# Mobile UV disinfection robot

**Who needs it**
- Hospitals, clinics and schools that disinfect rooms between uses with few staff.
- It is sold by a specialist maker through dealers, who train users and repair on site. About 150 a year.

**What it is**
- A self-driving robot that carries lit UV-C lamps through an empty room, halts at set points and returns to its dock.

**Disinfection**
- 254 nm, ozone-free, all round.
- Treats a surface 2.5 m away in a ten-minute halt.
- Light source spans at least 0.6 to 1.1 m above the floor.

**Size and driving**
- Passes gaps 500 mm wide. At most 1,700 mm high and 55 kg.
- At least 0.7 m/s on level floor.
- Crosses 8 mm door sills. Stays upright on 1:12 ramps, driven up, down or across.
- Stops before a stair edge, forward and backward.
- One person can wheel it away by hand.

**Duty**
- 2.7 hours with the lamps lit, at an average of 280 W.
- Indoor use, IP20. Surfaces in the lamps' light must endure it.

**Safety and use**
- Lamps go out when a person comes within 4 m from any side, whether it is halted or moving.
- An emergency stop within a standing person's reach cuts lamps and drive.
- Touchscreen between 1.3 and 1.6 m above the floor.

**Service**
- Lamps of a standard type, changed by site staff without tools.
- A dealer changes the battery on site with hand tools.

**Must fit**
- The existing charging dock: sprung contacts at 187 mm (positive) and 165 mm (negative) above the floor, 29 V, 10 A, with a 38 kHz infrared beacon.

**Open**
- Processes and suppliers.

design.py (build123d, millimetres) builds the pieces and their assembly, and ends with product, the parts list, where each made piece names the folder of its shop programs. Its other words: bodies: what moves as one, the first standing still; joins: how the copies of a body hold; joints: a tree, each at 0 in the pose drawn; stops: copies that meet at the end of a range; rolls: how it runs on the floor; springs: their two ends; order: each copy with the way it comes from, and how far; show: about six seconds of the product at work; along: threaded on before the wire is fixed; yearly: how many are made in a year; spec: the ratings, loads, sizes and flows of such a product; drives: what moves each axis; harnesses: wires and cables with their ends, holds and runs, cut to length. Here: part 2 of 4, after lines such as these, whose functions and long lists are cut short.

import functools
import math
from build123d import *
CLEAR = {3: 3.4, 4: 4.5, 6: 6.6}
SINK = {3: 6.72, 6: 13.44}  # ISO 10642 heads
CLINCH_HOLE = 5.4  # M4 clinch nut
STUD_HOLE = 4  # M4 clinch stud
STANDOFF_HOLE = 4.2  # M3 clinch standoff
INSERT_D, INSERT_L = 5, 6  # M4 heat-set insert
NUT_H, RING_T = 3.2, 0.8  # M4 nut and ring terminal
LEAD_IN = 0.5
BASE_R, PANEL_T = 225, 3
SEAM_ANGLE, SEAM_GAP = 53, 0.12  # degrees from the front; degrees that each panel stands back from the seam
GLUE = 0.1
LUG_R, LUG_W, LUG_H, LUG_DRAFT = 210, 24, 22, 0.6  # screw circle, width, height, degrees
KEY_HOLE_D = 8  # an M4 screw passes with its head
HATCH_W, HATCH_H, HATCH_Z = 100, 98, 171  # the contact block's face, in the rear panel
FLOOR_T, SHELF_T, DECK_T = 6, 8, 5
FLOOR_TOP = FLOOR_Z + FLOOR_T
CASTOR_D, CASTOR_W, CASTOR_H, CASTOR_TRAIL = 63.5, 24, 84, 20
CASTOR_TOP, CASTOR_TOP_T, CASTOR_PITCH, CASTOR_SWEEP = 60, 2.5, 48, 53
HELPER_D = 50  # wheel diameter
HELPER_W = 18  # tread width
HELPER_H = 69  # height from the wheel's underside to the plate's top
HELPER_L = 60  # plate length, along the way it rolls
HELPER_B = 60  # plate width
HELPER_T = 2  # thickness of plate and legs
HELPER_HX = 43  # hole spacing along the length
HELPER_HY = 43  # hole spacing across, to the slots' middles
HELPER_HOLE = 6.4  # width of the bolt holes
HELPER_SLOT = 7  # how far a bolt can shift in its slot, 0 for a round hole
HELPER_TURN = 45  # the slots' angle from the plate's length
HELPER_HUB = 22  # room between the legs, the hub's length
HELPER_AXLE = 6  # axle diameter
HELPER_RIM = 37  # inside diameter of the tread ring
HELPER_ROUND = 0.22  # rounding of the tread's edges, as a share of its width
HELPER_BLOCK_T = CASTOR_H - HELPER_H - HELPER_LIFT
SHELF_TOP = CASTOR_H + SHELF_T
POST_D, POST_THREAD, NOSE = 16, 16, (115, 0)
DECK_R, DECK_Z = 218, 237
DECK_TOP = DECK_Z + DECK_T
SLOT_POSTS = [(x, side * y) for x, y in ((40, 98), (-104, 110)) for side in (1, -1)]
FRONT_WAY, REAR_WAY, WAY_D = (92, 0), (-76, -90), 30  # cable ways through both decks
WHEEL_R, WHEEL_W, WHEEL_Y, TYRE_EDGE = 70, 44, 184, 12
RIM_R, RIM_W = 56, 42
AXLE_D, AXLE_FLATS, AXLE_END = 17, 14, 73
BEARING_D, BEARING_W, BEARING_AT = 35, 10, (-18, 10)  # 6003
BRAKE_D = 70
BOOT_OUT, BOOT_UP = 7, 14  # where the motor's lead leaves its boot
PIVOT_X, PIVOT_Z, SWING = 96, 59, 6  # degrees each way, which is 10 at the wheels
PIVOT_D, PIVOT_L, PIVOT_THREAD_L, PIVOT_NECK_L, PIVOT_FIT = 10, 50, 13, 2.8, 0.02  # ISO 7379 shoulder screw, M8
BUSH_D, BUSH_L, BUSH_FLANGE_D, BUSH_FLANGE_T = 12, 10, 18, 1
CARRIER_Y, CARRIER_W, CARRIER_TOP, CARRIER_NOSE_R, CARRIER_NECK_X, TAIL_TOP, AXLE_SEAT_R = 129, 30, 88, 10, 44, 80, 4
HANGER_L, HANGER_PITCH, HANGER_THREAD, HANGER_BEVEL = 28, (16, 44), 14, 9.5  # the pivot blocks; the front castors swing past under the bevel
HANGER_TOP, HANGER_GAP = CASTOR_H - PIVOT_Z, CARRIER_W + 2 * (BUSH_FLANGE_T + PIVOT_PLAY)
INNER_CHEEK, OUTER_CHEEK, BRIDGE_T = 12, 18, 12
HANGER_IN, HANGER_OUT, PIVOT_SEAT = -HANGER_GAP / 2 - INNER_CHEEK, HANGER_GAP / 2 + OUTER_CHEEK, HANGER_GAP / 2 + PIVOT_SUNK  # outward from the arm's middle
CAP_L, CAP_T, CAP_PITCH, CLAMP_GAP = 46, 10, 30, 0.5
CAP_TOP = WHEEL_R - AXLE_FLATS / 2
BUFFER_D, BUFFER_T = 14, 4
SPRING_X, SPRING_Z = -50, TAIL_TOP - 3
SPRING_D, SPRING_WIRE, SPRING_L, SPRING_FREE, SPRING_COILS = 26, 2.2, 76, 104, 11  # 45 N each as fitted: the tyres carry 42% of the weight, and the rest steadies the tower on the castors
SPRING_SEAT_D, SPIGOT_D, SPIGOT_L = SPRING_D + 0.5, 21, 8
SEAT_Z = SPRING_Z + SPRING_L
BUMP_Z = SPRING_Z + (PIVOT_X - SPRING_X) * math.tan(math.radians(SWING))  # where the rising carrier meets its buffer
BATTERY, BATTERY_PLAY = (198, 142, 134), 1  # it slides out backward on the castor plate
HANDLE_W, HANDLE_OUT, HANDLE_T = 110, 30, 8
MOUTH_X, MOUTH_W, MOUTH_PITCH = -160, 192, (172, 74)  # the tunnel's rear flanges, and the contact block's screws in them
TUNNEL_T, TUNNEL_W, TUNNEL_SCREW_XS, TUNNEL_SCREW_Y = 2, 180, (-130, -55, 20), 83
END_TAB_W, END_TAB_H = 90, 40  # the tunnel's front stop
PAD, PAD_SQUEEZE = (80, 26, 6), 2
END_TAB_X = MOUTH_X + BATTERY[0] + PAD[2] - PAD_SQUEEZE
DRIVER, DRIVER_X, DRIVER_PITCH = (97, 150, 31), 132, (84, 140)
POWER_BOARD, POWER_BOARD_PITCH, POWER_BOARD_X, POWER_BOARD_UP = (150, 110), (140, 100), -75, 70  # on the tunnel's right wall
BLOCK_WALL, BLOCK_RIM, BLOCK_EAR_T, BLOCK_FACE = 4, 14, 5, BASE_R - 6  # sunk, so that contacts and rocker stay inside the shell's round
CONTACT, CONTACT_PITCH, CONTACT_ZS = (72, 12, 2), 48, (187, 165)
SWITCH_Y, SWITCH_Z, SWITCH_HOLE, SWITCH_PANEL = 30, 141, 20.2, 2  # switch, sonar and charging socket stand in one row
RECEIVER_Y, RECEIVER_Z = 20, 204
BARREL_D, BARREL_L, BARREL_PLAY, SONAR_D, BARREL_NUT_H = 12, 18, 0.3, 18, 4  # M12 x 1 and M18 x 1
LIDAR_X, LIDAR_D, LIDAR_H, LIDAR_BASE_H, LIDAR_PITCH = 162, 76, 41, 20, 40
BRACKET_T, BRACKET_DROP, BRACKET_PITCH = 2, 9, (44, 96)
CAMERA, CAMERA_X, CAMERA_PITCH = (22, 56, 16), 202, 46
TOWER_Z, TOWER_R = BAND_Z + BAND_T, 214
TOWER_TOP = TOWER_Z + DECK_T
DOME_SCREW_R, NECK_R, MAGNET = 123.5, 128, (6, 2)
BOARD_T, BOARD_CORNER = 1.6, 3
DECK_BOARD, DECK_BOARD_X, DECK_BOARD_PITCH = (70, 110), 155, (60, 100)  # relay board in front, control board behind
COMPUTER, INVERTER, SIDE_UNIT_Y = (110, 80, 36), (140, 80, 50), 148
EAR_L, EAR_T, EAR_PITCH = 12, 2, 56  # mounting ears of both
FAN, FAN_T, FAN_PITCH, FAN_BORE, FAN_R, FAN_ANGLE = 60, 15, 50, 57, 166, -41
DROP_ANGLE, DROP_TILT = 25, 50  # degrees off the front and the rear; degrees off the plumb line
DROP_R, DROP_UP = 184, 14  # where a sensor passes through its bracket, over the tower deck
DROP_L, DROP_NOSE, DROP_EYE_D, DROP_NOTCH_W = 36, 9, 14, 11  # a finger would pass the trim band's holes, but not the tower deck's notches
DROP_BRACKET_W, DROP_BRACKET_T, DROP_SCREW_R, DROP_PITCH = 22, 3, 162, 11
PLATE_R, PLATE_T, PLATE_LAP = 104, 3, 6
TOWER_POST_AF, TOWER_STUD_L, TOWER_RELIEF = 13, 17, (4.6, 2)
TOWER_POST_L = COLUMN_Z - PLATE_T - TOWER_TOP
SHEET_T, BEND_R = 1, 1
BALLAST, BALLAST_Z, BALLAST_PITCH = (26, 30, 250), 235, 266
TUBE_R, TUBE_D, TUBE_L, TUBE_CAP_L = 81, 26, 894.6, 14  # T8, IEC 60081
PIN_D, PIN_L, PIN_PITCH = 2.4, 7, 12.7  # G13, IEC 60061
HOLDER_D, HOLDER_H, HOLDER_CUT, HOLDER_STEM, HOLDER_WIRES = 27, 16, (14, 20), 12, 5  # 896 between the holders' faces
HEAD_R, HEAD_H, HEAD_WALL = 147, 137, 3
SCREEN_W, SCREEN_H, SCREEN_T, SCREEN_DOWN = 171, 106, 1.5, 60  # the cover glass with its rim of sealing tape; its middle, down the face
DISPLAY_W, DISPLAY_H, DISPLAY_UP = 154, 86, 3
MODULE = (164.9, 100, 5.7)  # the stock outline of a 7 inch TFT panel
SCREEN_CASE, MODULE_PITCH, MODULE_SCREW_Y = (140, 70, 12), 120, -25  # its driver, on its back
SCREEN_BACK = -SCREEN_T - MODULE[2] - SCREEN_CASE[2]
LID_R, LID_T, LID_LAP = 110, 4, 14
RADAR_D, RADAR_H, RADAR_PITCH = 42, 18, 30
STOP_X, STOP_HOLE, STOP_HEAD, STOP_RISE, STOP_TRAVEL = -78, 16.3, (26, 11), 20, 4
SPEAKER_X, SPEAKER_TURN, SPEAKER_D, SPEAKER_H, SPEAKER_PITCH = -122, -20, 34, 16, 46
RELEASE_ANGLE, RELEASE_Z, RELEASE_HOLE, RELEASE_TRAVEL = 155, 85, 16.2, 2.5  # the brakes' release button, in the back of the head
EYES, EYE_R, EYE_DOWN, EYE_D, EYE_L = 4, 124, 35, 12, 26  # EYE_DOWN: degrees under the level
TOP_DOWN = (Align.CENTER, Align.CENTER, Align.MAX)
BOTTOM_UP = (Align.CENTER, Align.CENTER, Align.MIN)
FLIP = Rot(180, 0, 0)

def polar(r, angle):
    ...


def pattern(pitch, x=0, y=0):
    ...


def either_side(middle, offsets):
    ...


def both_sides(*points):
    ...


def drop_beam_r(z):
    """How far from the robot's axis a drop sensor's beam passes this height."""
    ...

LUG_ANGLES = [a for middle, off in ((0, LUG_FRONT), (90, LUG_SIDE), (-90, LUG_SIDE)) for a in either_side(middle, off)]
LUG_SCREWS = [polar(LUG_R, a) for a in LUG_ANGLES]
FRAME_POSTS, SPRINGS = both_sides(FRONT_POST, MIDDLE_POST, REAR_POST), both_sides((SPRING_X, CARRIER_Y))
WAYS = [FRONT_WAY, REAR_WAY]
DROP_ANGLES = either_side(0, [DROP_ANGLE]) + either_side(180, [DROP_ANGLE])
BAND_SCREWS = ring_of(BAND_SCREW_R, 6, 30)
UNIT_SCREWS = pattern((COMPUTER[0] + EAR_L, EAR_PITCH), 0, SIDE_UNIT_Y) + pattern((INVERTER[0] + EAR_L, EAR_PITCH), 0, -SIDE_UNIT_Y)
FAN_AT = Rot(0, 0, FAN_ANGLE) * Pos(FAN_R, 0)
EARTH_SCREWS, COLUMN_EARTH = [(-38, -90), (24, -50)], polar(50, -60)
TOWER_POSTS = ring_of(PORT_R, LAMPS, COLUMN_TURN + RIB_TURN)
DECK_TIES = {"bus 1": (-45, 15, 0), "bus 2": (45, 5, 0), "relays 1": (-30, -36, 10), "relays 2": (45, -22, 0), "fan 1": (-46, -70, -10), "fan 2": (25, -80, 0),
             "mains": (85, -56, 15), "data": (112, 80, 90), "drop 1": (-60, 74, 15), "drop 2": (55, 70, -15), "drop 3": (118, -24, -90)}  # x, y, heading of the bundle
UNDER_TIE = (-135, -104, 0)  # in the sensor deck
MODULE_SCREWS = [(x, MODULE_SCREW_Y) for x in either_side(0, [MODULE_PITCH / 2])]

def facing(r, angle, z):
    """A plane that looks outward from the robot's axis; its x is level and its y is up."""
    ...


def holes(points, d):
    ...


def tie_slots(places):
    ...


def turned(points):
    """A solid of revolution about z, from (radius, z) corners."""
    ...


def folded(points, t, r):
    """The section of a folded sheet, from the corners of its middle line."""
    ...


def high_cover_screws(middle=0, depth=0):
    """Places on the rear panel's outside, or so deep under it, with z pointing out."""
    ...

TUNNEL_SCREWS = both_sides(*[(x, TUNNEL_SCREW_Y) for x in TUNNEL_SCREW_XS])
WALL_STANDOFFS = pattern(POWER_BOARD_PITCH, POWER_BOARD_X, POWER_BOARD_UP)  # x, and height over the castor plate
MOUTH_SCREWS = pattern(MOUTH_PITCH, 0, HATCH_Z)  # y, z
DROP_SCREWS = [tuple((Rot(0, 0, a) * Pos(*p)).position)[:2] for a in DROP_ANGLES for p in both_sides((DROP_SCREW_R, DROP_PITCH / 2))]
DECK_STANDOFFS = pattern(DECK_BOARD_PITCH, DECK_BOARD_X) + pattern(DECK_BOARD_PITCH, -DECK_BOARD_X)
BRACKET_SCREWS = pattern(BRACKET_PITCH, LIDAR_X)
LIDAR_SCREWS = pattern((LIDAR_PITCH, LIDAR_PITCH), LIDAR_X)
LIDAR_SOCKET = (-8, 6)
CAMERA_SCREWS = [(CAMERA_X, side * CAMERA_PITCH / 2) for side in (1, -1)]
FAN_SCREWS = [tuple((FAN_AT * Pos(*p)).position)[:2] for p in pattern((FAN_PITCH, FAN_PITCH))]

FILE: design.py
def make_helper_block():
    with BuildPart() as block:
        Box(HELPER_L, HELPER_B, HELPER_BLOCK_T, align=BOTTOM_UP)
        with GridLocations(HELPER_HX, HELPER_HY, 2, 2):
            Hole(CLEAR[6] / 2)
    return block.part


def rod(d, length):
    with BuildPart() as part:
        Cylinder(d / 2, length, align=BOTTOM_UP)
        chamfer(part.edges().filter_by(GeomType.CIRCLE), LEAD_IN)
    return part.part


def tapped_end():
    """A blind M6 hole from z = 0 upward, with its chamfer and drill point."""
    return turned([(0, 0), (3.3, 0), (3, 0.3), (3, POST_THREAD), (2.5, POST_THREAD), (2.5, POST_THREAD + 3), (0, POST_THREAD + 4.5)])


def make_frame_spacer():
    with BuildPart() as spacer:
        add(rod(POST_D, CASTOR_H - FLOOR_TOP))
        Hole(CLEAR[6] / 2)
    return spacer.part


def make_frame_post():
    length = DECK_Z - SHELF_TOP
    with BuildPart() as part:
        add(rod(POST_D, length))
        with Locations(Location(), Pos(0, 0, length) * FLIP):
            add(tapped_end(), mode=Mode.SUBTRACT)
    return part.part


def make_slot_post():
    with BuildPart() as part:
        add(rod(POST_D, TOWER_Z - DECK_TOP))
        Hole(3)  # M6 through
        chamfer(part.edges().filter_by(GeomType.CIRCLE).group_by(SortBy.RADIUS)[0], 0.3)
    return part.part


def make_tower_post():
    neck, relief = TOWER_RELIEF[0] / 2, TOWER_RELIEF[1]
    with BuildPart() as part:
        with BuildSketch():
            RegularPolygon(TOWER_POST_AF / 2, 6, major_radius=False)
        extrude(amount=TOWER_POST_L)
        with Locations((0, 0, TOWER_POST_L)):  # M6 stud with its relief
            add(turned([(0, 0), (neck, 0), (neck, relief), (3, relief), (3, TOWER_STUD_L - 0.8), (2.2, TOWER_STUD_L), (0, TOWER_STUD_L)]))
        add(tapped_end(), mode=Mode.SUBTRACT)
    return part.part


def carrier_outline():
    """A wheel carrier from the side. The underside of its tail lies level on the lower buffer when the wheel has dropped."""
    under, tail, slope = CAP_TOP + CLAMP_GAP, SPRING_X - CARRIER_W / 2 - 1, math.tan(math.radians(SWING))
    dropped = FLOOR_TOP + BUFFER_T
    heel, chin = (tail, dropped + (PIVOT_X - tail) * slope), Vector(PIVOT_X, PIVOT_Z) + Vector(polar(CARRIER_NOSE_R, -90 - SWING))
    knee, crown, neck = CAP_L / 2 + 7, CAP_L / 2 + 1, PIVOT_Z + CARRIER_NOSE_R
    with BuildSketch() as outline:
        with BuildLine():
            Line(heel, (tail, TAIL_TOP))
            FilletPolyline(heel, (PIVOT_X - (under - dropped) / slope, under), (knee, under), (knee + 8, chin.Y + (chin.X - knee - 8) * slope), chin, radius=7)
            FilletPolyline((tail, TAIL_TOP), (-crown - 8, TAIL_TOP), (-crown, CARRIER_TOP), (crown, CARRIER_TOP), (CARRIER_NECK_X, neck), (PIVOT_X, neck), radius=7)
            ThreePointArc(chin, (PIVOT_X + CARRIER_NOSE_R, PIVOT_Z), (PIVOT_X, neck))
        make_face()
    return outline.sketch


def make_wheel_carrier():
    """The trailing arm of one wheel; it serves on either side."""
    with BuildPart() as carrier:
        with BuildSketch(Plane.XZ):
            add(carrier_outline())
            with Locations((0, CAP_TOP)):
                RectangleRounded(AXLE_D + 0.1, 2 * AXLE_FLATS, AXLE_SEAT_R, mode=Mode.SUBTRACT)
            with Locations((PIVOT_X, PIVOT_Z)):
                Circle(BUSH_D / 2, mode=Mode.SUBTRACT)  # H7
        extrude(amount=CARRIER_W / 2, both=True)
        chamfer(carrier.edges().filter_by(lambda e: e.is_closed), LEAD_IN)
        extrude(holes([(x, 0) for x in either_side(0, [CAP_PITCH / 2])], 6), CARRIER_TOP, mode=Mode.SUBTRACT)  # M6
        with Locations((SPRING_X, 0, TAIL_TOP)):
            Hole(SPRING_SEAT_D / 2, TAIL_TOP - SPRING_Z)
    return carrier.part


def make_pivot_block():
    """A fork that hangs under the castor plate. The origin is on its bore, midway between the cheeks; +y is outboard."""
    with BuildPart() as block:
        with BuildSketch(Plane.XZ.offset(-HANGER_OUT)) as section:
            with Locations((0, HANGER_TOP)):
                Rectangle(HANGER_L, HANGER_TOP + CARRIER_NOSE_R, align=(Align.CENTER, Align.MAX))
            chamfer(section.vertices().group_by(Axis.Y)[0], HANGER_BEVEL)
        extrude(amount=HANGER_OUT - HANGER_IN)
        with Locations((0, 0, HANGER_TOP - BRIDGE_T)):
            Box(HANGER_L, HANGER_GAP, HANGER_TOP + CARRIER_NOSE_R, align=TOP_DOWN, mode=Mode.SUBTRACT)
        chamfer(block.edges().filter_by(Axis.X).group_by(Axis.Z)[0].sort_by(Axis.Y)[1:3], LEAD_IN)
        with Locations(Plane.XZ.offset(-HANGER_IN)):  # H7 through both cheeks in line, then M8
            CounterBoreHole(4, PIVOT_D / 2, PIVOT_SEAT - HANGER_IN)
        chamfer(block.edges().filter_by(GeomType.CIRCLE).sort_by(Axis.Y)[0], LEAD_IN)
        with Locations((0, 0, HANGER_TOP)), GridLocations(*HANGER_PITCH, 2, 2):
            Hole(3, HANGER_THREAD)  # M6
    return block.part


def make_axle_cap():
    with BuildPart() as cap:
        Box(CAP_L, CARRIER_W, CAP_T, align=BOTTOM_UP)
        with GridLocations(CAP_PITCH, 0, 2, 1):
            Hole(CLEAR[6] / 2)
    return cap.part


def make_spring():
    with BuildPart() as spring:
        Cylinder(SPRING_D / 2, SPRING_L, align=BOTTOM_UP)
        Hole(SPRING_D / 2 - SPRING_WIRE)
    return spring.part


def make_spring_post():
    """Hangs from the sensor deck. The spring seats on its shoulder, at z = 0, and its tip ends the wheels' upward travel."""
    tip, top = BUMP_Z + BUFFER_T - SEAT_Z, DECK_Z - SEAT_Z
    r, spigot, nose = SPRING_D / 2, SPIGOT_D / 2, BUFFER_D / 2
    with BuildPart() as part:
        add(turned([(0, tip), (nose - LEAD_IN, tip), (nose, tip + LEAD_IN), (nose, -2 * SPIGOT_L), (spigot, -SPIGOT_L), (spigot, 0), (r, 0), (r, top - LEAD_IN), (r - LEAD_IN, top), (0, top)]))
        with Locations(Pos(0, 0, top) * FLIP):
            add(tapped_end(), mode=Mode.SUBTRACT)
    return part.part


def make_buffer():
    with BuildPart() as buffer:
        Cylinder(BUFFER_D / 2, BUFFER_T, align=BOTTOM_UP)
    return buffer.part


TUNNEL_WALL_Y, TUNNEL_ROOF = BATTERY[1] / 2 + BATTERY_PLAY + TUNNEL_T / 2, BATTERY[2] + BATTERY_PLAY + TUNNEL_T / 2  # the middle of the sheet
TUNNEL_ENDS = (MOUTH_X + 2 * TUNNEL_T, END_TAB_X - TUNNEL_T)  # where the bends of flanges and tab begin


def tunnel_line():
    half = [(TUNNEL_WALL_Y, TUNNEL_ROOF), (TUNNEL_WALL_Y, TUNNEL_T / 2), (TUNNEL_W / 2, TUNNEL_T / 2)]
    return [(-y, z) for y, z in half[::-1]] + half


def make_battery_tunnel():
    """A hat over the pack, open to the rear. It keeps every wire out of the pack's way."""
    rear, front = TUNNEL_ENDS
    flange, tab = MOUTH_X + TUNNEL_T / 2, END_TAB_X + TUNNEL_T / 2
    with BuildPart() as tunnel:
        with BuildSketch(Plane.YZ.offset(rear)):
            add(folded(tunnel_line(), TUNNEL_T, TUNNEL_T))
        extrude(amount=front - rear)
        with BuildSketch(Plane.XY.offset(HATCH_Z - SHELF_TOP)):
            for side in (-1, 1):
                add(folded([(rear + 5, side * TUNNEL_WALL_Y), (flange, side * TUNNEL_WALL_Y), (flange, side * MOUTH_W / 2)], TUNNEL_T, TUNNEL_T))
        extrude(amount=HATCH_H / 2, both=True)
        with BuildSketch(Plane.XZ):
            add(folded([(front - 5, TUNNEL_ROOF), (tab, TUNNEL_ROOF), (tab, TUNNEL_ROOF - END_TAB_H)], TUNNEL_T, TUNNEL_T))
        extrude(amount=END_TAB_W / 2, both=True)
        extrude(holes(TUNNEL_SCREWS, CLEAR[4]), TUNNEL_T, mode=Mode.SUBTRACT)
        with Locations(Plane.XZ.offset(TUNNEL_WALL_Y)), Locations(*WALL_STANDOFFS):
            Hole(STANDOFF_HOLE / 2, TUNNEL_T)
        with Locations(Plane.YZ.offset(flange)), Locations(*[(y, z - SHELF_TOP) for y, z in MOUTH_SCREWS]):
            Hole(CLINCH_HOLE / 2, TUNNEL_T)
    return tunnel.part


def make_battery_pad():
    with BuildPart() as pad:
        with BuildSketch():
            RectangleRounded(*PAD[:2], 4)
        extrude(amount=PAD[2])
    return pad.part


def make_sensor_deck():
    with BuildPart() as deck:
        with BuildSketch() as outline:
            Circle(DECK_R)
            add(holes([polar(BASE_R - PANEL_T - GLUE - 12, a) for a in either_side(180, [SEAM_ANGLE - 5])], 24))  # two lobes back the rear panel's corners
            fillet([v for v in outline.vertices() if v.X < 0], 3)
            add(holes(WAYS, WAY_D) + holes([(LIDAR_X, 0)], LIDAR_D + 4) + holes(SLOT_POSTS, CLEAR[6]) + holes(LUG_SCREWS, CLEAR[4]), mode=Mode.SUBTRACT)
            add(holes(BRACKET_SCREWS, STANDOFF_HOLE) + tie_slots([UNDER_TIE]), mode=Mode.SUBTRACT)
        extrude(amount=DECK_T)
        with Locations(*[(x, y, DECK_T) for x, y in FRAME_POSTS + SPRINGS]):
            CounterSinkHole(CLEAR[6] / 2, SINK[6] / 2, counter_sink_angle=90)
    return deck.part


def make_sensor_bracket():
    with BuildPart() as bracket:
        with BuildSketch() as outline:
            with Locations((LIDAR_X, 0)):
                Rectangle(BRACKET_PITCH[0] + 16, BRACKET_PITCH[1] + 16)
                Rectangle(CAMERA_X - LIDAR_X + 9, CAMERA_PITCH + 14, align=(Align.MIN, Align.CENTER))
            fillet(outline.vertices(), 5)
            add(holes(BRACKET_SCREWS + LIDAR_SCREWS + CAMERA_SCREWS, CLEAR[3]) + holes([(LIDAR_X + LIDAR_SOCKET[0], LIDAR_SOCKET[1])], 18), mode=Mode.SUBTRACT)
        extrude(amount=BRACKET_T)
    return bracket.part


def make_tower_deck():
    with BuildPart() as deck:
        with BuildSketch():
            Circle(TOWER_R)
            for angles, r, d in ((LUG_ANGLES, LUG_R, KEY_HOLE_D), (DROP_ANGLES, drop_beam_r(TOWER_TOP) - (DROP_EYE_D - DROP_NOTCH_W) / 2, DROP_NOTCH_W)):  # notches for the lugs' screws and the drop sensors' beams
                with Locations(*[Rot(0, 0, a) * Pos(TOWER_R, 0) for a in angles]):
                    SlotCenterToCenter(2 * (TOWER_R - r), d, mode=Mode.SUBTRACT)
            add(holes(WAYS, WAY_D) + holes(SLOT_POSTS + TOWER_POSTS, CLEAR[6]) + holes(DECK_STANDOFFS, STANDOFF_HOLE) + tie_slots(DECK_TIES.values()), mode=Mode.SUBTRACT)
            add(holes(BAND_SCREWS + UNIT_SCREWS + FAN_SCREWS + EARTH_SCREWS, 4), mode=Mode.SUBTRACT)  # tapped
            add(holes(DROP_SCREWS, CLEAR[3]), mode=Mode.SUBTRACT)
            for x in (-22, -11, 0, 11, 22):  # the fan's guard
                with Locations(FAN_AT * Pos(x, 0)):
                    SlotOverall(round(math.sqrt(FAN_BORE ** 2 - 4 * x * x)) - 4, 6, rotation=90, mode=Mode.SUBTRACT)
        extrude(amount=DECK_T)
    return deck.part


DROP_AT = Pos(DROP_R, 0, DROP_UP) * Rot(0, 180 - DROP_TILT, 0)  # on the tower deck; z looks at the floor


def drop_bracket_line():
    foot = DROP_BRACKET_T / 2
    run, rise = polar(DROP_BRACKET_W / 2, DROP_TILT)
    return [(DROP_SCREW_R - 6, foot), (DROP_R - (DROP_UP - foot) * run / rise, foot), (DROP_R + run, DROP_UP + rise)]


def make_drop_bracket():
    with BuildPart() as bracket:
        with BuildSketch(Plane.XZ):
            add(folded(drop_bracket_line(), DROP_BRACKET_T, DROP_BRACKET_T))
        extrude(amount=DROP_BRACKET_W / 2, both=True)
        extrude(holes(both_sides((DROP_SCREW_R, DROP_PITCH / 2)), 3), DROP_BRACKET_T, mode=Mode.SUBTRACT)  # M3
        with Locations(DROP_AT):
            Hole((BARREL_D + BARREL_PLAY) / 2, DROP_BRACKET_T)
    return bracket.part

def make_contact_block():
    """Shuts the battery's tunnel, on whose flanges the dock's push bears, and shows through the rear panel; drawn at +x. Wires leave by its open side."""
    low, high = HATCH_Z - HATCH_H / 2, HATCH_Z + HATCH_H / 2
    back, neck, ear = -MOUTH_X, BLOCK_FACE - BLOCK_RIM + 2, MOUTH_W - MOUTH_PITCH[0]
    with BuildPart() as block:
        with BuildSketch(facing(BLOCK_FACE, 0, HATCH_Z)):
            RectangleRounded(HATCH_W, HATCH_H, 7)
        extrude(amount=-BLOCK_RIM)
        with BuildSketch(facing(BLOCK_FACE - BLOCK_WALL, 0, HATCH_Z)):
            RectangleRounded(HATCH_W - 2 * BLOCK_WALL, HATCH_H - 2 * BLOCK_WALL, 3)
        extrude(amount=-BLOCK_RIM, mode=Mode.SUBTRACT)
        with BuildSketch(Plane.XY.offset(low), Plane.XY.offset(high - BLOCK_WALL)):  # floor and roof, whose edges press the pack on its pad
            half = [(neck, HATCH_W / 2 + ear), (back + 2 * BLOCK_EAR_T, MOUTH_W / 2), (back, MOUTH_W / 2)]
            Polygon(*half, *[(x, -y) for x, y in half[::-1]], align=None)
        extrude(amount=BLOCK_WALL)
        with BuildSketch(Plane.YZ.offset(back)), Locations(*MOUTH_SCREWS):
            Rectangle(ear, HATCH_H - MOUTH_PITCH[1])
            Circle(CLEAR[4] / 2, mode=Mode.SUBTRACT)
        extrude(amount=BLOCK_EAR_T)
        with Locations(*high_cover_screws(0, PANEL_T + GLUE)):
            Cylinder(INSERT_D + 0.5, 2 * INSERT_L, align=TOP_DOWN)
            Hole(INSERT_D / 2, INSERT_L + 2)
        with Locations(Plane.YZ.offset(BLOCK_FACE)):
            for d, places in ((CLEAR[4], [(y, z) for y in either_side(0, [CONTACT_PITCH / 2]) for z in CONTACT_ZS]), (SONAR_D + BARREL_PLAY, [(0, SWITCH_Z)]),
                              (BARREL_D + BARREL_PLAY, [(-SWITCH_Y, SWITCH_Z), (-RECEIVER_Y, RECEIVER_Z), (RECEIVER_Y, RECEIVER_Z)])):
                with Locations(*places):
                    Hole(d / 2, BLOCK_WALL + 1)
        with Locations(Plane.YZ.offset(BLOCK_FACE - BLOCK_WALL).location * Pos(SWITCH_Y, SWITCH_Z) * FLIP):
            CounterBoreHole(SWITCH_HOLE / 2, SWITCH_HOLE / 2 + 2.5, BLOCK_WALL - SWITCH_PANEL, BLOCK_WALL + 1)
    return block.part


def make_charging_contact():
    with BuildPart() as contact:
        with BuildSketch():
            SlotOverall(*CONTACT[:2])
            with GridLocations(CONTACT_PITCH, 0, 2, 1):
                Circle(STUD_HOLE / 2, mode=Mode.SUBTRACT)
        extrude(amount=CONTACT[2])
    return contact.part


def bare_board(size, pitch):
    with BuildPart() as board:
        with BuildSketch():
            RectangleRounded(*size, BOARD_CORNER)
            add(holes(pattern(pitch), 3.2), mode=Mode.SUBTRACT)
        extrude(amount=BOARD_T)
    return board.part


def make_power_board():
    return bare_board(POWER_BOARD, POWER_BOARD_PITCH)


def make_control_board():
    return bare_board(DECK_BOARD, DECK_BOARD_PITCH)


def make_relay_board():
    return bare_board(DECK_BOARD, DECK_BOARD_PITCH)


# ---------------------------------------------------------------- bought: hub motor (axis z, inboard toward +z)

STATOR_R, STATOR_W, STATOR_TEETH, MAGNETS, MAGNET_T, AIR_GAP = 46, 20, 27, 30, 3, 0.5
YOKE_R, COVER_T = 52.5, 4
HUB_END, AXLE_SHOULDER = RIM_W / 2 + 1, WHEEL_Y - CARRIER_Y - CARRIER_W / 2
DISC_R, DISC_Z, DISC_T = 30, HUB_END + 3, 2


def make_motor_axle():
    r, shoulder = AXLE_D / 2, AXLE_SHOULDER
    with BuildPart() as axle:
        add(turned([(0, BEARING_AT[0]), (r, BEARING_AT[0]), (r, HUB_END), (r + 2.5, HUB_END), (r + 2.5, shoulder), (r, shoulder), (r, AXLE_END), (4.5, AXLE_END), (4.5, 0), (0, 0)]))
        with Locations((0, 0, shoulder)), GridLocations(0, AXLE_FLATS + 4, 1, 2):
            Box(AXLE_D, 4, AXLE_END, align=BOTTOM_UP, mode=Mode.SUBTRACT)
    return axle.part


def make_brake_magnet():
    """Fast on the axle. Its springs clamp the disc against the outer plate until its coil has current."""
    r, bore, end = BRAKE_D / 2, AXLE_D / 2 + 2.5, AXLE_SHOULDER - 0.5
    low, high = DISC_Z - 0.1, DISC_Z + DISC_T + 0.1
    return turned([(21, HUB_END + 1), (r, HUB_END + 1), (r, end - 1), (r - 1, end), (bore, end), (bore, high), (DISC_R + 1, high), (DISC_R + 1, low), (21, low)])


def make_brake_disc():
    return turned([(14.5, HUB_END), (19, HUB_END), (19, DISC_Z), (DISC_R, DISC_Z), (DISC_R, DISC_Z + DISC_T), (14.5, DISC_Z + DISC_T)])


def make_motor_boot():
    with BuildPart() as boot:
        with Locations((0, 0, AXLE_END)):
            Cylinder(6.5, 2 * BOOT_OUT, align=BOTTOM_UP)
        fillet(boot.edges().group_by(Axis.Z)[-1], 1.5)
        with Locations((0, 0, AXLE_END + BOOT_OUT)):
            Cylinder(5, BOOT_UP, rotation=(-90, 0, 0), align=BOTTOM_UP)
    return boot.part


def make_motor_stator():
    with BuildPart() as stator:
        with BuildSketch():
            Circle(STATOR_R)
            Circle(STATOR_R - 2, mode=Mode.SUBTRACT)
            with PolarLocations(STATOR_R, STATOR_TEETH, 180 / STATOR_TEETH):
                Rectangle(6, 2, mode=Mode.SUBTRACT)
            with PolarLocations(STATOR_R - 9, STATOR_TEETH):
                Rectangle(16, 3.6)
            Circle(STATOR_R - 15)
            Circle(STATOR_R - 21, mode=Mode.SUBTRACT)
        extrude(amount=STATOR_W / 2, both=True)
        hub = [(AXLE_D / 2, BEARING_AT[0] + BEARING_W), (11.3, BEARING_AT[0] + BEARING_W), (11.3, -2), (STATOR_R - 20, -2), (STATOR_R - 20, 2), (11.3, 2), (11.3, BEARING_AT[1]), (AXLE_D / 2, BEARING_AT[1])]
        add(turned(hub))
    return stator.part


def make_motor_winding():
    with BuildPart() as winding:
        with BuildSketch(*[facing(STATOR_R - 14, k * 360 / STATOR_TEETH, 0) for k in range(STATOR_TEETH)]):
            Rectangle(7.2, STATOR_W + 6)
            Rectangle(3.6, STATOR_W, mode=Mode.SUBTRACT)
        extrude(amount=11)
        add(turned([(STATOR_R - 13, STATOR_W / 2 + 2), (STATOR_R - 10, STATOR_W / 2 + 2), (STATOR_R - 10, STATOR_W / 2 + 4.5), (STATOR_R - 13, STATOR_W / 2 + 4.5)]))  # links between the coils
    return winding.part


def make_motor_encoder():
    """Ring board with three Hall sensors and the encoder's head."""
    with BuildPart() as board:
        with BuildSketch(Plane.XY.offset(STATOR_W / 2)):
            Circle(STATOR_R - 15)
            Circle(22.5, mode=Mode.SUBTRACT)
        extrude(amount=BOARD_T)
        with Locations((0, 0, STATOR_W / 2 + BOARD_T)), PolarLocations(27, 4):
            Box(4, 5, 2, align=BOTTOM_UP)
    return board.part


def make_motor_magnets():
    bore = STATOR_R + AIR_GAP
    with BuildPart() as ring:
        with BuildSketch():
            Circle(YOKE_R)
            Circle(bore + MAGNET_T - 0.1, mode=Mode.SUBTRACT)
            with PolarLocations(bore + MAGNET_T / 2, MAGNETS):
                Rectangle(MAGNET_T, 8.5)
        extrude(amount=STATOR_W / 2 + 2, both=True)
    return ring.part


def make_motor_shell():
    out, rim, seat = -RIM_W / 2, RIM_W / 2 - COVER_T, BEARING_AT[0]
    return turned([(0, out), (RIM_R, out), (RIM_R, rim), (YOKE_R, rim), (YOKE_R, out + COVER_T), (21, out + COVER_T), (21, seat + BEARING_W),
                   (BEARING_D / 2, seat + BEARING_W), (BEARING_D / 2, seat), (14.5, seat), (14.5, seat - 1), (0, seat - 1)])


def make_motor_cover():
    out, rim, seat = RIM_W / 2, RIM_W / 2 - COVER_T, BEARING_AT[1]
    with BuildPart() as cover:
        add(turned([(14.5, out + 1), (21, out + 1), (22, out), (RIM_R, out), (RIM_R, rim), (YOKE_R, rim), (YOKE_R, rim - 4), (YOKE_R - 3, rim - 4), (YOKE_R - 3, rim), (21, rim), (21, seat),
                    (BEARING_D / 2, seat), (BEARING_D / 2, seat + BEARING_W), (14.5, seat + BEARING_W)]))
        with BuildSketch(Plane.XY.offset(out)), PolarLocations(YOKE_R, 6):  # sunk screw heads
            Circle(2.8)
            Circle(2.4, mode=Mode.SUBTRACT)
            RegularPolygon(1.2, 6)
        extrude(amount=-1.5, mode=Mode.SUBTRACT)
    return cover.part


def make_tyre():
    with BuildPart() as tyre:
        Cylinder(WHEEL_R, WHEEL_W)
        fillet(tyre.edges().filter_by(GeomType.CIRCLE), TYRE_EDGE)
        Hole(RIM_R)
    return tyre.part


def sleeve(bore, outside, length):
    with BuildPart() as part:
        Cylinder(outside / 2, length, align=BOTTOM_UP)
        Hole(bore / 2)
    return part.part


def make_bearing_inner_ring():
    return sleeve(AXLE_D, 22.8, BEARING_W)


def make_bearing_outer_ring():
    return sleeve(22.9, BEARING_D, BEARING_W)


# ---------------------------------------------------------------- bought: castor (top at z = 0, the wheel trails at -x)

RACE_D, RACE_H, FORK_T, FORK_GAP, CASTOR_AXLE_D = 42, 8, 2, 28, 6
CASTOR_HUB = Pos(-CASTOR_TRAIL, 0, CASTOR_D / 2 - CASTOR_H) * Rot(90, 0, 0)
HELPER_AXLE_AT = Pos(0, 0, HELPER_D / 2 - HELPER_H)


def make_castor_top():
    rivet = -CASTOR_TOP_T - RACE_H - FORK_T - 0.2
    with BuildPart() as top:
        with BuildSketch():
            RectangleRounded(CASTOR_TOP, CASTOR_TOP, 6)
            add(holes(pattern((CASTOR_PITCH, CASTOR_PITCH)), CLEAR[6]), mode=Mode.SUBTRACT)
        extrude(amount=-CASTOR_TOP_T)
        add(turned([(0, -CASTOR_TOP_T), (15, -CASTOR_TOP_T), (19, -CASTOR_TOP_T - RACE_H / 2), (4, -CASTOR_TOP_T - RACE_H / 2), (4, rivet), (6, rivet), (4, rivet - 2), (0, rivet - 2)]))  # upper race and king pin
    return top.part


def make_castor_fork():
    crown = -CASTOR_TOP_T - RACE_H
    with BuildPart() as fork:
        with BuildSketch(Plane.YZ), Locations((0, crown - CASTOR_H)):
            RectangleRounded(FORK_GAP + 2 * FORK_T, 2 * CASTOR_H, 2.5 * FORK_T)
            RectangleRounded(FORK_GAP, 2 * CASTOR_H - 2 * FORK_T, 1.5 * FORK_T, mode=Mode.SUBTRACT)
        extrude(amount=CASTOR_D, both=True)
        with BuildSketch(Plane.XZ) as side:
            low = CASTOR_HUB.position.Z - 9
            Polygon((RACE_D / 2, crown + 1), (-RACE_D / 2, crown + 1), (-CASTOR_TRAIL - 11, low), (-CASTOR_TRAIL + 6, low), (RACE_D / 2, crown - 10), align=None)
            fillet(side.vertices().group_by(Axis.Y)[0], 7)
        extrude(amount=CASTOR_D, both=True, mode=Mode.INTERSECT)
        with Locations((0, 0, crown)):
            Cone(RACE_D / 2, 19, RACE_H / 2 - 0.05, align=BOTTOM_UP)  # lower race
            Hole(4.05, RACE_H)
        with BuildSketch(Plane(CASTOR_HUB)):
            RegularPolygon(5, 6, major_radius=False)
        extrude(amount=FORK_GAP / 2 + FORK_T + 3.5, both=True)
        with Locations(CASTOR_HUB):
            Cylinder(CASTOR_AXLE_D + 1, FORK_GAP, mode=Mode.SUBTRACT)
            Cylinder(CASTOR_AXLE_D / 2, FORK_GAP)
    return fork.part


def make_castor_wheel():
    with BuildPart() as wheel:
        Cylinder(CASTOR_D / 2, CASTOR_W)
        fillet(wheel.edges().filter_by(GeomType.CIRCLE), 5)
        with Locations((0, 0, CASTOR_W / 2), (0, 0, -CASTOR_W / 2)):
            Cylinder(CASTOR_D / 2 - 10, 10, mode=Mode.SUBTRACT)
        Cylinder(9, FORK_GAP - 0.4)
        Hole(CASTOR_AXLE_D / 2 + 0.05)
    return wheel.part


def make_helper_bracket():
    z = HELPER_D / 2 - HELPER_H
    with BuildPart() as bracket:
        with Locations((0, 0, -HELPER_T / 2)):
            Box(HELPER_L, HELPER_B, HELPER_T)
        fillet(bracket.edges().filter_by(Axis.Z), HELPER_L * 0.08)
        with BuildSketch():
            for s, t in [(-1, -1), (-1, 1), (1, -1), (1, 1)]:
                with Locations((s * HELPER_HX / 2, t * HELPER_HY / 2)):
                    RectangleRounded(HELPER_HOLE + HELPER_SLOT, HELPER_HOLE, HELPER_HOLE * 0.499, rotation=s * t * HELPER_TURN)
        extrude(amount=-HELPER_T, mode=Mode.SUBTRACT)
        for s in (-1, 1):  # the legs taper from the plate to the axle
            with BuildSketch(Plane.XZ.offset(s * (HELPER_HUB + HELPER_T) / 2)):
                with Locations((0, -HELPER_T / 2)):
                    Rectangle(HELPER_L * 0.56, HELPER_T)
                with Locations((0, z)):
                    Circle(HELPER_AXLE * 1.3)
                make_hull()
            extrude(amount=HELPER_T / 2, both=True)
            with BuildSketch(Plane.XZ.offset(s * (HELPER_HUB / 2 + HELPER_T + HELPER_AXLE * 0.3))):  # bolt head and nut
                with Locations((0, z)):
                    RegularPolygon(HELPER_AXLE * 0.8, 6, major_radius=False)
            extrude(amount=HELPER_AXLE * 0.3, both=True)
        with Locations(Location((0, 0, z), (90, 0, 0))):
            Cylinder(HELPER_AXLE / 2, HELPER_HUB + 2 * HELPER_T)
    return bracket.part


def make_helper_wheel():
    with BuildPart() as wheel:
        with Locations(Location((0, 0, HELPER_D / 2 - HELPER_H), (90, 0, 0))):
            Cylinder(HELPER_D / 2, HELPER_W)
            fillet(wheel.edges().filter_by(GeomType.CIRCLE), HELPER_W * HELPER_ROUND)
            Cylinder(HELPER_RIM / 2, HELPER_W, mode=Mode.SUBTRACT)
            Cylinder(HELPER_RIM / 2, HELPER_W * 0.4)  # the wheel's web, set in from the tread
            Cylinder(HELPER_AXLE * 1.15, HELPER_HUB - 0.4)
            Cylinder(HELPER_AXLE / 2 + 0.1, HELPER_HUB, mode=Mode.SUBTRACT)
    return wheel.part


# ---------------------------------------------------------------- bought: electrics (sockets in each unit's own frame: mouth, way out, size)

DRIVER_SOCKETS = {"supply": ((-25, -30, DRIVER[2]), (0, 0, 1), (5.6, 10.6)), "bus": ((-5, 30, DRIVER[2]), (0, 0, 1), (6, 10.2)),
                  **{f"{kind} {side}": ((x, way * (DRIVER[1] / 2 - 11), 18), (0, way, 0), size)
                     for side, way in (("left", 1), ("right", -1)) for kind, x, size in (("phases", -20, (12.2, 6)), ("encoder", 10, (20.2, 6)))}}
COMPUTER_SOCKETS = {"lidar": ((COMPUTER[0] / 2, -2, 14), (1, 0, 0), (12.6, 5.2)), "camera": ((COMPUTER[0] / 2, 17, 14), (1, 0, 0), (12.6, 5.2)),
                    "screen": ((COMPUTER[0] / 2, -24, 20), (1, 0, 0), (8.6, 2.8)), "control": ((-COMPUTER[0] / 2, -14, 18), (-1, 0, 0), (24, 11.4))}
INVERTER_SOCKETS = {"supply": ((-INVERTER[0] / 2, 10, 26), (-1, 0, 0), (16, 8.6)), "mains": ((10, INVERTER[1] / 2, 28), (0, 1, 0), (15.8, 15.4))}
SCREEN_SOCKETS = {"data": ((0, MODULE_SCREW_Y, SCREEN_BACK), (0, 0, -1), (2.8, 8.6)), "speaker": ((40, MODULE_SCREW_Y, SCREEN_BACK), (0, 0, -1), (4.8, 6.2))}
CAMERA_SOCKETS = {"data": ((-CAMERA[0] / 2, -12, -CAMERA[2] / 2 - 1), (-1, 0, 0), (8.6, 2.8))}
LIDAR_SOCKETS = {"data": ((*LIDAR_SOCKET, 0), (0, 0, -1), (2.8, 8.6))}
SENSOR_SOCKETS = {"data": ((0, 0, 0), (0, 0, -1), (4.8, 8.2))}  # JST PH 3, in the back of each small sensor
BEZEL, SOCKET_TAB_L, SOCKET_TAB_PITCH = 1.5, 5, 6
AERIAL_AT = (-COMPUTER[0] / 2, 14, 18)
BATTERY_LEAD = (-BATTERY[0] / 2 - 6, -52, 100)


def socket_plane(at, out):
    return Plane(at, Vector(0, 0, 1).cross(Vector(out)) if not out[2] else (1, 0, 0), out)


def socket_mouths(sockets, depth=8):
    with BuildPart() as mouths:
        for at, out, size in sockets.values():
            with BuildSketch(socket_plane(at, out)):
                Rectangle(*size)
            extrude(amount=-depth)
    return mouths.part


def finned_case(size, sockets, **pins):
    """pins: count, pitch and diameter, by socket."""
    with BuildPart() as case:
        Box(*size, align=BOTTOM_UP)
        fillet(case.edges().filter_by(Axis.X).group_by(Axis.Z)[-1], 4)
        with Locations((0, 0, size[2])), GridLocations(0, 7, 1, 10):
            Box(size[0], 4, 12, mode=Mode.SUBTRACT)
        with BuildSketch():
            RectangleRounded(size[0] + 2 * EAR_L, EAR_PITCH + 14, 5)
            add(holes(pattern((size[0] + EAR_L, EAR_PITCH)), CLEAR[4]), mode=Mode.SUBTRACT)
        extrude(amount=EAR_T)
        add(socket_mouths(sockets, 12), mode=Mode.SUBTRACT)
        for name, (count, pitch, d) in pins.items():
            with BuildSketch(socket_plane(*sockets[name][:2]).offset(-1)), GridLocations(pitch, 0, count, 1):
                Circle(d / 2)
            extrude(amount=-11)
    return case.part


def make_computer():
    return finned_case(COMPUTER, COMPUTER_SOCKETS, control=(6, 3.81, 1))


def make_aerial():
    with BuildPart() as aerial:
        Cylinder(4, 20, rotation=(0, -90, 0), align=BOTTOM_UP)
        with Locations((-20, 0, -6)):
            Cone(5, 3.5, 70, align=BOTTOM_UP)
        fillet(aerial.edges().group_by(Axis.Z)[-1], 2)
    return aerial.part


def make_inverter():
    return finned_case(INVERTER, INVERTER_SOCKETS, supply=(2, 7.2, 3.5), mains=(3, 5.08, 1.2))


def make_wheel_driver():
    with BuildPart() as driver:
        with BuildSketch():
            RectangleRounded(*DRIVER[:2], 4)
            add(holes(pattern(DRIVER_PITCH), CLEAR[3]), mode=Mode.SUBTRACT)
        extrude(amount=EAR_T)
        Box(DRIVER[0], DRIVER[1] - 22, DRIVER[2], align=BOTTOM_UP)
        fillet(driver.edges().filter_by(Axis.Y).group_by(Axis.Z)[-1], 3)
        add(socket_mouths(DRIVER_SOCKETS), mode=Mode.SUBTRACT)
    return driver.part


def make_battery():
    with BuildPart() as battery:
        Box(*BATTERY, align=BOTTOM_UP)
        fillet(battery.edges(), 5)
        with Locations(BATTERY_LEAD):
            Cylinder(7, 8, rotation=(0, 90, 0), align=BOTTOM_UP)
        with BuildSketch(Plane.XY.offset(HATCH_Z - SHELF_TOP)), Locations((-BATTERY[0] / 2, 0)):  # handle
            RectangleRounded(2 * HANDLE_OUT, HANDLE_W, 2 * HANDLE_T)
            RectangleRounded(2 * (HANDLE_OUT - HANDLE_T), HANDLE_W - 2 * HANDLE_T, HANDLE_T, mode=Mode.SUBTRACT)
        extrude(amount=HANDLE_T, both=True)
    return battery.part


def make_lidar_base():
    with BuildPart() as base:
        Cylinder(LIDAR_D / 2, LIDAR_BASE_H, align=BOTTOM_UP)
        chamfer(base.edges().group_by(Axis.Z)[-1], 1.5)
        add(turned([(0, LIDAR_BASE_H), (12, LIDAR_BASE_H), (12, LIDAR_BASE_H + 8), (0, LIDAR_BASE_H + 8)]))  # the head's bearing
        extrude(holes(pattern((LIDAR_PITCH, LIDAR_PITCH)), 3), 6, mode=Mode.SUBTRACT)
        add(socket_mouths(LIDAR_SOCKETS), mode=Mode.SUBTRACT)
    return base.part


def make_lidar_head():
    with BuildPart() as head:
        add(turned([(12.05, LIDAR_BASE_H + 0.5), (LIDAR_D / 2 - 2, LIDAR_BASE_H + 0.5), (LIDAR_D / 2 - 2, LIDAR_H), (0, LIDAR_H), (0, LIDAR_BASE_H + 8), (12.05, LIDAR_BASE_H + 8)]))
        fillet(head.edges().group_by(Axis.Z)[-1], 2)
        with Locations(facing(LIDAR_D / 2, 0, LIDAR_H - 7.5)), GridLocations(24, 0, 2, 1):  # emitter and receiver
            Hole(4.5, 9)
    return head.part


def make_depth_camera():
    with BuildPart() as camera:
        Box(*CAMERA, align=TOP_DOWN)
        fillet(camera.edges().filter_by(Axis.X), 2)
        with Locations(facing(CAMERA[0] / 2, 0, -CAMERA[2] / 2)), GridLocations(14, 0, 3, 1):
            Hole(4, 1.5)
        with GridLocations(0, CAMERA_PITCH, 1, 2):
            Hole(1.5, 6)
        add(socket_mouths(CAMERA_SOCKETS), mode=Mode.SUBTRACT)
    return camera.part


def barrel(d, length, bezel=0):
    """A threaded sensor whose socket is at z = 0 and whose eye looks along z."""
    with BuildPart() as sensor:
        Cylinder(d / 2, length, align=BOTTOM_UP)
        if bezel:
            with Locations((0, 0, length)):
                Cone(d / 2 + bezel, d / 2 + bezel / 2, bezel, align=BOTTOM_UP)
        with Locations((0, 0, length + bezel)):
            Hole(d / 2 - 2, 0.5)
        add(socket_mouths(SENSOR_SOCKETS), mode=Mode.SUBTRACT)
    return sensor.part


def make_drop_sensor():
    return barrel(BARREL_D, DROP_L)


def make_dock_receiver():
    return barrel(BARREL_D, BARREL_L, BEZEL)


def make_sonar():
    return barrel(SONAR_D, BARREL_L, BEZEL)


def make_charging_socket():
    """Takes a 5.5 x 2.5 barrel plug."""
    with BuildPart() as socket:
        r, face = BARREL_D / 2, BARREL_L + BEZEL
        add(turned([(0, 0), (r, 0), (r, BARREL_L), (r + BEZEL, BARREL_L), (r + BEZEL / 2, face), (2.9, face), (2.9, face - 10), (1.25, face - 10), (1.25, face - 2), (0, face - 2)]))
        with GridLocations(0, SOCKET_TAB_PITCH, 1, 2):
            Box(2.5, 0.5, SOCKET_TAB_L, align=TOP_DOWN)
    return socket.part


def thin_nut(d, across):
    with BuildPart() as nut:
        with BuildSketch():
            RegularPolygon(across / 2, 6, major_radius=False)
            Circle(d / 2, mode=Mode.SUBTRACT)
        extrude(amount=BARREL_NUT_H)
    return nut.part


def make_barrel_nut():
    return thin_nut(BARREL_D, 17)


def make_sonar_nut():
    return thin_nut(SONAR_D, 24)


def make_motion_sensor():
    return barrel(EYE_D, EYE_L)


def make_presence_sensor():
    with BuildPart() as sensor:
        Cylinder(RADAR_D / 2, RADAR_H, align=BOTTOM_UP)
        fillet(sensor.edges().group_by(Axis.Z)[-1], 6)
        with GridLocations(0, RADAR_PITCH, 1, 2):
            Hole(1.5, 6)
        add(socket_mouths(SENSOR_SOCKETS), mode=Mode.SUBTRACT)
    return sensor.part


def make_touchscreen():
    with BuildPart() as screen:
        with BuildSketch():
            RectangleRounded(SCREEN_W, SCREEN_H, 3)
        extrude(amount=-SCREEN_T)
        with Locations((0, 0, -SCREEN_T)):
            Box(*MODULE, align=TOP_DOWN)
        with Locations((0, 0, SCREEN_BACK)):
            Box(*SCREEN_CASE, align=BOTTOM_UP)
            with Locations(*MODULE_SCREWS):
                Hole(1.5, 6)
        add(make_display(), mode=Mode.SUBTRACT)
        add(socket_mouths(SCREEN_SOCKETS, 7), mode=Mode.SUBTRACT)
    return screen.part


def make_display():
    with BuildPart() as display:
        with Locations((0, DISPLAY_UP)):
            Box(DISPLAY_W, DISPLAY_H, SCREEN_T, align=TOP_DOWN)
    return display.part


def make_speaker():
    with BuildPart() as speaker:
        with BuildSketch():
            SlotCenterToCenter(SPEAKER_PITCH, 9, rotation=90)
            with GridLocations(0, SPEAKER_PITCH, 1, 2):
                Circle(CLEAR[3] / 2, mode=Mode.SUBTRACT)
        extrude(amount=4)
        Cylinder(SPEAKER_D / 2, SPEAKER_H, align=BOTTOM_UP)
        Cone(SPEAKER_D / 2 - 2, 5, 5, align=BOTTOM_UP, mode=Mode.SUBTRACT)
    return speaker.part


def make_ballast():
    """Its base lies on x = 0."""
    with BuildPart() as ballast:
        Box(*BALLAST, align=(Align.MIN, Align.CENTER, Align.CENTER))
        fillet(ballast.edges().filter_by(Axis.Z).group_by(Axis.X)[-1], 2)
        with BuildSketch(Plane.YZ):
            RectangleRounded(BALLAST[1] - 6, BALLAST_PITCH + 12, 4)
            with GridLocations(0, BALLAST_PITCH, 1, 2):
                Circle(CLEAR[4] / 2, mode=Mode.SUBTRACT)
        extrude(amount=SHEET_T)
    return ballast.part


def make_lamp_holder():
    """G13. Pushed through the lamp plate, whose face is z = 0; the tube's pins come in from +x and turn a quarter turn."""
    half = HOLDER_CUT[1] / 2
    with BuildPart() as holder:
        Cylinder(HOLDER_D / 2, HOLDER_H, align=BOTTOM_UP)
        fillet(holder.edges().group_by(Axis.Z)[-1], 1)
        with BuildSketch(Plane.XY.offset(HOLDER_H)):
            Circle((PIN_PITCH + PIN_D) / 2 + 0.02)
            Circle((PIN_PITCH - PIN_D) / 2 - 0.02, mode=Mode.SUBTRACT)
            with Locations((HOLDER_D / 4, 0)):
                Rectangle(HOLDER_D, PIN_D + 0.6)
        extrude(amount=-PIN_L - 1, mode=Mode.SUBTRACT)
        with BuildSketch():
            RectangleRounded(HOLDER_CUT[0] - 0.2, HOLDER_CUT[1] - 0.2, 1.5)
        extrude(amount=1 - PLATE_T)
        Box(HOLDER_CUT[0] - 1, HOLDER_CUT[1] - 6, HOLDER_STEM, align=TOP_DOWN)
        with BuildSketch(Plane.YZ):  # two catches
            Polygon((half - 4, -HOLDER_STEM), (half - 2.5, -HOLDER_STEM), (half + 0.6, -PLATE_T), (half - 0.6, -PLATE_T), align=None)
            mirror(about=Plane.YZ)
        extrude(amount=4, both=True)
        with Locations((0, 0, -HOLDER_STEM)), GridLocations(0, HOLDER_WIRES, 1, 2):  # push-wire terminals
            Hole(0.9, 6)
    return holder.part


def make_tube_glass():
    r, end = TUBE_D / 2, TUBE_L / 2
    outside = [(3, end - 2), (r - 1.5, end - 2), (r - 1.5, end - TUBE_CAP_L), (r, end - TUBE_CAP_L - 3)]
    inside = [(r - 1, end - TUBE_CAP_L - 3), (r - 2.5, end - TUBE_CAP_L), (r - 2.5, end - 3), (3, end - 3)]
    below = lambda points: [(x, -z) for x, z in points[::-1]]
    return turned(outside + below(outside) + below(inside) + inside)


def make_tube_cap():
    """Its face is z = 0; the stem carries the electrode in its guard ring."""
    r = TUBE_D / 2 - 0.5
    with BuildPart() as cap:
        add(turned([(0, 0), (r, 0), (r, TUBE_CAP_L), (r - 1, TUBE_CAP_L), (r - 1, 2), (3, 2), (3, 18), (1, 22), (1, 31), (7, 31), (7, 37), (0, 37)]))
        with GridLocations(0, PIN_PITCH, 1, 2):
            Cylinder(PIN_D / 2, PIN_L, align=TOP_DOWN)
    return cap.part


def make_fan_frame():
    with BuildPart() as frame:
        with BuildSketch():
            RectangleRounded(FAN, FAN, 4)
            Circle(FAN_BORE / 2, mode=Mode.SUBTRACT)
            add(holes(pattern((FAN_PITCH, FAN_PITCH)), 4.3), mode=Mode.SUBTRACT)
        extrude(amount=FAN_T)
        with BuildSketch():
            Circle(14.5)
            with PolarLocations(21.5, 3, 60):
                Rectangle(16, 3.8)
        extrude(amount=2.4)
    return frame.part


def make_fan_rotor():
    with BuildPart() as rotor:
        with Locations((0, 0, 8.5)):
            Cylinder(14.5, 12)
            with PolarLocations(20, 7):
                Box(13.5, 13, 1, rotation=(40, 0, 0))
    return rotor.part


STOP_COLLAR_H, STOP_THREAD_L, STOP_DEEP, STOP_TAB_L, STOP_TABS = 4, 9.5, 28, 6, (8.8, 13.3)


def make_stop_body():
    with BuildPart() as body:
        Cylinder(10, STOP_COLLAR_H, align=BOTTOM_UP)
        fillet(body.edges().group_by(Axis.Z)[-1], 1.2)
        Cylinder(8, STOP_THREAD_L, align=TOP_DOWN)  # M16 x 1
        with Locations((0, 0, STOP_COLLAR_H)):
            Hole(6.6, STOP_TRAVEL + 4)
    return body.part


def make_stop_head():
    with BuildPart() as head:
        with Locations((0, 0, STOP_RISE)):
            Cylinder(STOP_HEAD[0] / 2, STOP_HEAD[1], align=TOP_DOWN)
            fillet(head.edges().filter_by(GeomType.CIRCLE), 2.5)
            Cylinder(6.5, STOP_RISE - STOP_COLLAR_H + 4, align=TOP_DOWN)
    return head.part


def make_stop_nut():
    with BuildPart() as nut:
        with BuildSketch(Plane.XY.offset(-LID_T)):
            RegularPolygon(10, 8, major_radius=False)
            Circle(8, mode=Mode.SUBTRACT)
        extrude(amount=-4)
    return nut.part


def make_stop_contacts():
    with BuildPart() as contacts:
        with BuildSketch(Plane.XY.offset(-STOP_THREAD_L)):
            RectangleRounded(18, 20, 2)
        extrude(amount=STOP_THREAD_L - STOP_DEEP)
        with Locations((0, 0, -STOP_DEEP)), GridLocations(*STOP_TABS, 2, 2):
            Box(2.8, 0.5, STOP_TAB_L, align=TOP_DOWN)
    return contacts.part


RELEASE_D, RELEASE_HEAD, RELEASE_BUTTON_D, RELEASE_NUT = 16, (18, 2), 12, (18, 3)  # M16 x 1
RELEASE_THREAD_L, RELEASE_DEEP, RELEASE_TAB_L, RELEASE_TAB_PITCH = 15, 26, 7, 8
RELEASE_NUT_Z = -HEAD_WALL - 0.37  # the nut's corners bear on the curved wall


def make_release_body():
    with BuildPart() as body:
        Cylinder(RELEASE_HEAD[0] / 2, RELEASE_HEAD[1], align=BOTTOM_UP)
        chamfer(body.edges().group_by(Axis.Z)[-1], 0.8)
        Cylinder(RELEASE_D / 2, RELEASE_THREAD_L, align=TOP_DOWN)
        Cylinder(RELEASE_D / 2 - 1, RELEASE_DEEP, align=TOP_DOWN)
        with Locations((0, 0, -RELEASE_DEEP)), GridLocations(0, RELEASE_TAB_PITCH, 1, 2):
            Box(2.8, 0.5, RELEASE_TAB_L, align=TOP_DOWN)
        Hole(RELEASE_BUTTON_D / 2 + 0.1, RELEASE_TRAVEL + 0.5)
    return body.part


def make_release_button():
    with BuildPart() as button:
        with Locations((0, 0, -0.5)):
            Cylinder(RELEASE_BUTTON_D / 2, RELEASE_HEAD[1] + 0.5, align=BOTTOM_UP)
        fillet(button.edges().group_by(Axis.Z)[-1], 0.25)
    return button.part


def make_release_nut():
    with BuildPart() as nut:
        with BuildSketch(Plane.XY.offset(RELEASE_NUT_Z)):
            RegularPolygon(RELEASE_NUT[0] / 2, 6, major_radius=False)
            Circle(RELEASE_D / 2, mode=Mode.SUBTRACT)
        extrude(amount=-RELEASE_NUT[1])
    return nut.part


SWITCH_DEEP, SWITCH_TAB_L, SWITCH_TAB_PITCH, ROCKER_R = 14, 8, 7, 8.3


def make_switch_body():
    r = SWITCH_HOLE / 2 - 0.25
    with BuildPart() as body:
        Cylinder(11.5, 2, align=BOTTOM_UP)
        fillet(body.edges().group_by(Axis.Z)[-1], 1)
        Cylinder(r, SWITCH_DEEP, align=TOP_DOWN)
        with BuildSketch(Plane.XZ):  # sprung wings
            Polygon((r - 1, -0.8), (r - 1, 1 - SWITCH_DEEP), (r - 0.2, 1 - SWITCH_DEEP), (r + 0.9, -SWITCH_PANEL - 0.6), (r + 0.25, -SWITCH_PANEL), align=None)
            mirror(about=Plane.YZ)
        extrude(amount=0.9, both=True)
        Sphere(ROCKER_R + 0.2, mode=Mode.SUBTRACT)
        with Locations((0, 0, -SWITCH_DEEP)), GridLocations(0, SWITCH_TAB_PITCH, 1, 2):
            Box(4.8, 0.8, SWITCH_TAB_L, align=TOP_DOWN)
    return body.part


def make_switch_rocker():
    with BuildPart() as rocker:
        Sphere(ROCKER_R)
        with BuildSketch(Plane.YZ):
            Polygon((-10, -4), (10, -4), (10, 5.5), (0, 1.8), (-10, 1.8), align=None)
        extrude(amount=10, both=True, mode=Mode.INTERSECT)
    return rocker.part


# ---------------------------------------------------------------- bought: standard parts

SOCKET_AF = {3: 2, 4: 2.5, 6: 4}


def make_button_screw(m, length):
    """ISO 7380"""
    r, h = {3: 2.85, 4: 3.8, 6: 5.25}[m], 0.55 * m
    with BuildPart() as screw:
        add(turned([(0, -length), (0.4 * m, -length), (m / 2, 0.1 * m - length), (m / 2, 0), (r, 0), (r, 0.15 * h), (0.85 * r, 0.55 * h), (0.5 * r, h), (0, h)]))
        with BuildSketch(Plane.XY.offset(h)):
            RegularPolygon(SOCKET_AF[m] / 2, 6, major_radius=False)
        extrude(amount=-0.6 * h, mode=Mode.SUBTRACT)
    return screw.part


def make_countersunk_screw(m, length):
    """ISO 10642"""
    with BuildPart() as screw:
        add(turned([(0, -length), (0.4 * m, -length), (m / 2, 0.1 * m - length), (m / 2, (m - SINK[m]) / 2), (SINK[m] / 2, 0), (0, 0)]))
        with BuildSketch():
            RegularPolygon(SOCKET_AF[m] / 2, 6, major_radius=False)
        extrude(amount=-0.4 * m, mode=Mode.SUBTRACT)
    return screw.part


def make_tapping_screw():
    """2.9 x 13"""
    with BuildPart() as screw:
        add(turned([(0, -13), (0.3, -13), (1.45, -10.7), (1.45, 0), (2.75, 0), (2.75, 1.4), (1.8, 2.4), (0, 2.4)]))
        with Locations((0, 0, 2.4)), PolarLocations(0, 2, angular_range=180):
            Box(3, 0.7, 2.4, mode=Mode.SUBTRACT)
    return screw.part


def make_nut():
    """ISO 4032 M4"""
    with BuildPart() as nut:
        with BuildSketch():
            RegularPolygon(3.5, 6, major_radius=False)
            Circle(2, mode=Mode.SUBTRACT)
        extrude(amount=NUT_H)
    return nut.part


def make_clinch_nut():
    return turned([(2, -0.9), (CLINCH_HOLE / 2, -0.9), (CLINCH_HOLE / 2, 0), (3.95, 0), (3.95, 2), (2, 2)])


def make_clinch_standoff(length):
    return sleeve(3, STANDOFF_HOLE, length)

def make_clinch_stud():
    return turned([(0, 0), (2, 0), (2, 15.5), (1.55, 16), (0, 16)])


def make_insert(m, length):
    return turned([(m / 2, 0), (m / 2, -length), (m / 2 + 0.5, -length), (m / 2 + 0.5, 0)])


def make_pivot_screw():
    """ISO 7379; its shoulder ends at z = 0."""
    r, top = (PIVOT_D - PIVOT_FIT) / 2, PIVOT_L + 7
    with BuildPart() as screw:
        add(turned([(0, -PIVOT_THREAD_L), (3.25, -PIVOT_THREAD_L), (4, 0.75 - PIVOT_THREAD_L), (4, -PIVOT_NECK_L), (3.1, -PIVOT_NECK_L), (3.1, 0), (r - 0.3, 0), (r, 0.3),
                    (r, PIVOT_L), (8, PIVOT_L), (8, top - 0.6), (7.4, top), (0, top)]))
        with BuildSketch(Plane.XY.offset(top)):
            RegularPolygon(2.5, 6, major_radius=False)
        extrude(amount=-4.2, mode=Mode.SUBTRACT)
    return screw.part


def make_bush():
    r, end = PIVOT_D / 2 + 0.03, BUSH_FLANGE_T - BUSH_L
    return turned([(r, end), (BUSH_D / 2 - 0.45, end), (BUSH_D / 2, end + 0.8), (BUSH_D / 2, 0), (BUSH_FLANGE_D / 2, 0), (BUSH_FLANGE_D / 2, BUSH_FLANGE_T), (r + 0.3, BUSH_FLANGE_T), (r, BUSH_FLANGE_T - 0.3)])


def make_grommet(hole, panel):
    """Nylon; four fingers snap behind the panel, whose face is z = 0."""
    r = hole / 2
    with BuildPart() as grommet:
        add(turned([(r - 1.1, 0.8), (r - 0.4, 1.5), (r + 1.5, 1.5), (r + 1.5, 0), (r - 0.1, 0), (r - 0.1, -panel), (r + 0.4, -panel), (r - 0.5, -panel - 2.5), (r - 1.1, -panel - 2.5)]))
        with PolarLocations(r, 4):
            Box(4, r / 2, 2 * panel, align=TOP_DOWN, mode=Mode.SUBTRACT)
    return grommet.part


def make_magnet():
    with BuildPart() as magnet:
        Cylinder(MAGNET[0] / 2, MAGNET[1], align=BOTTOM_UP)
    return magnet.part
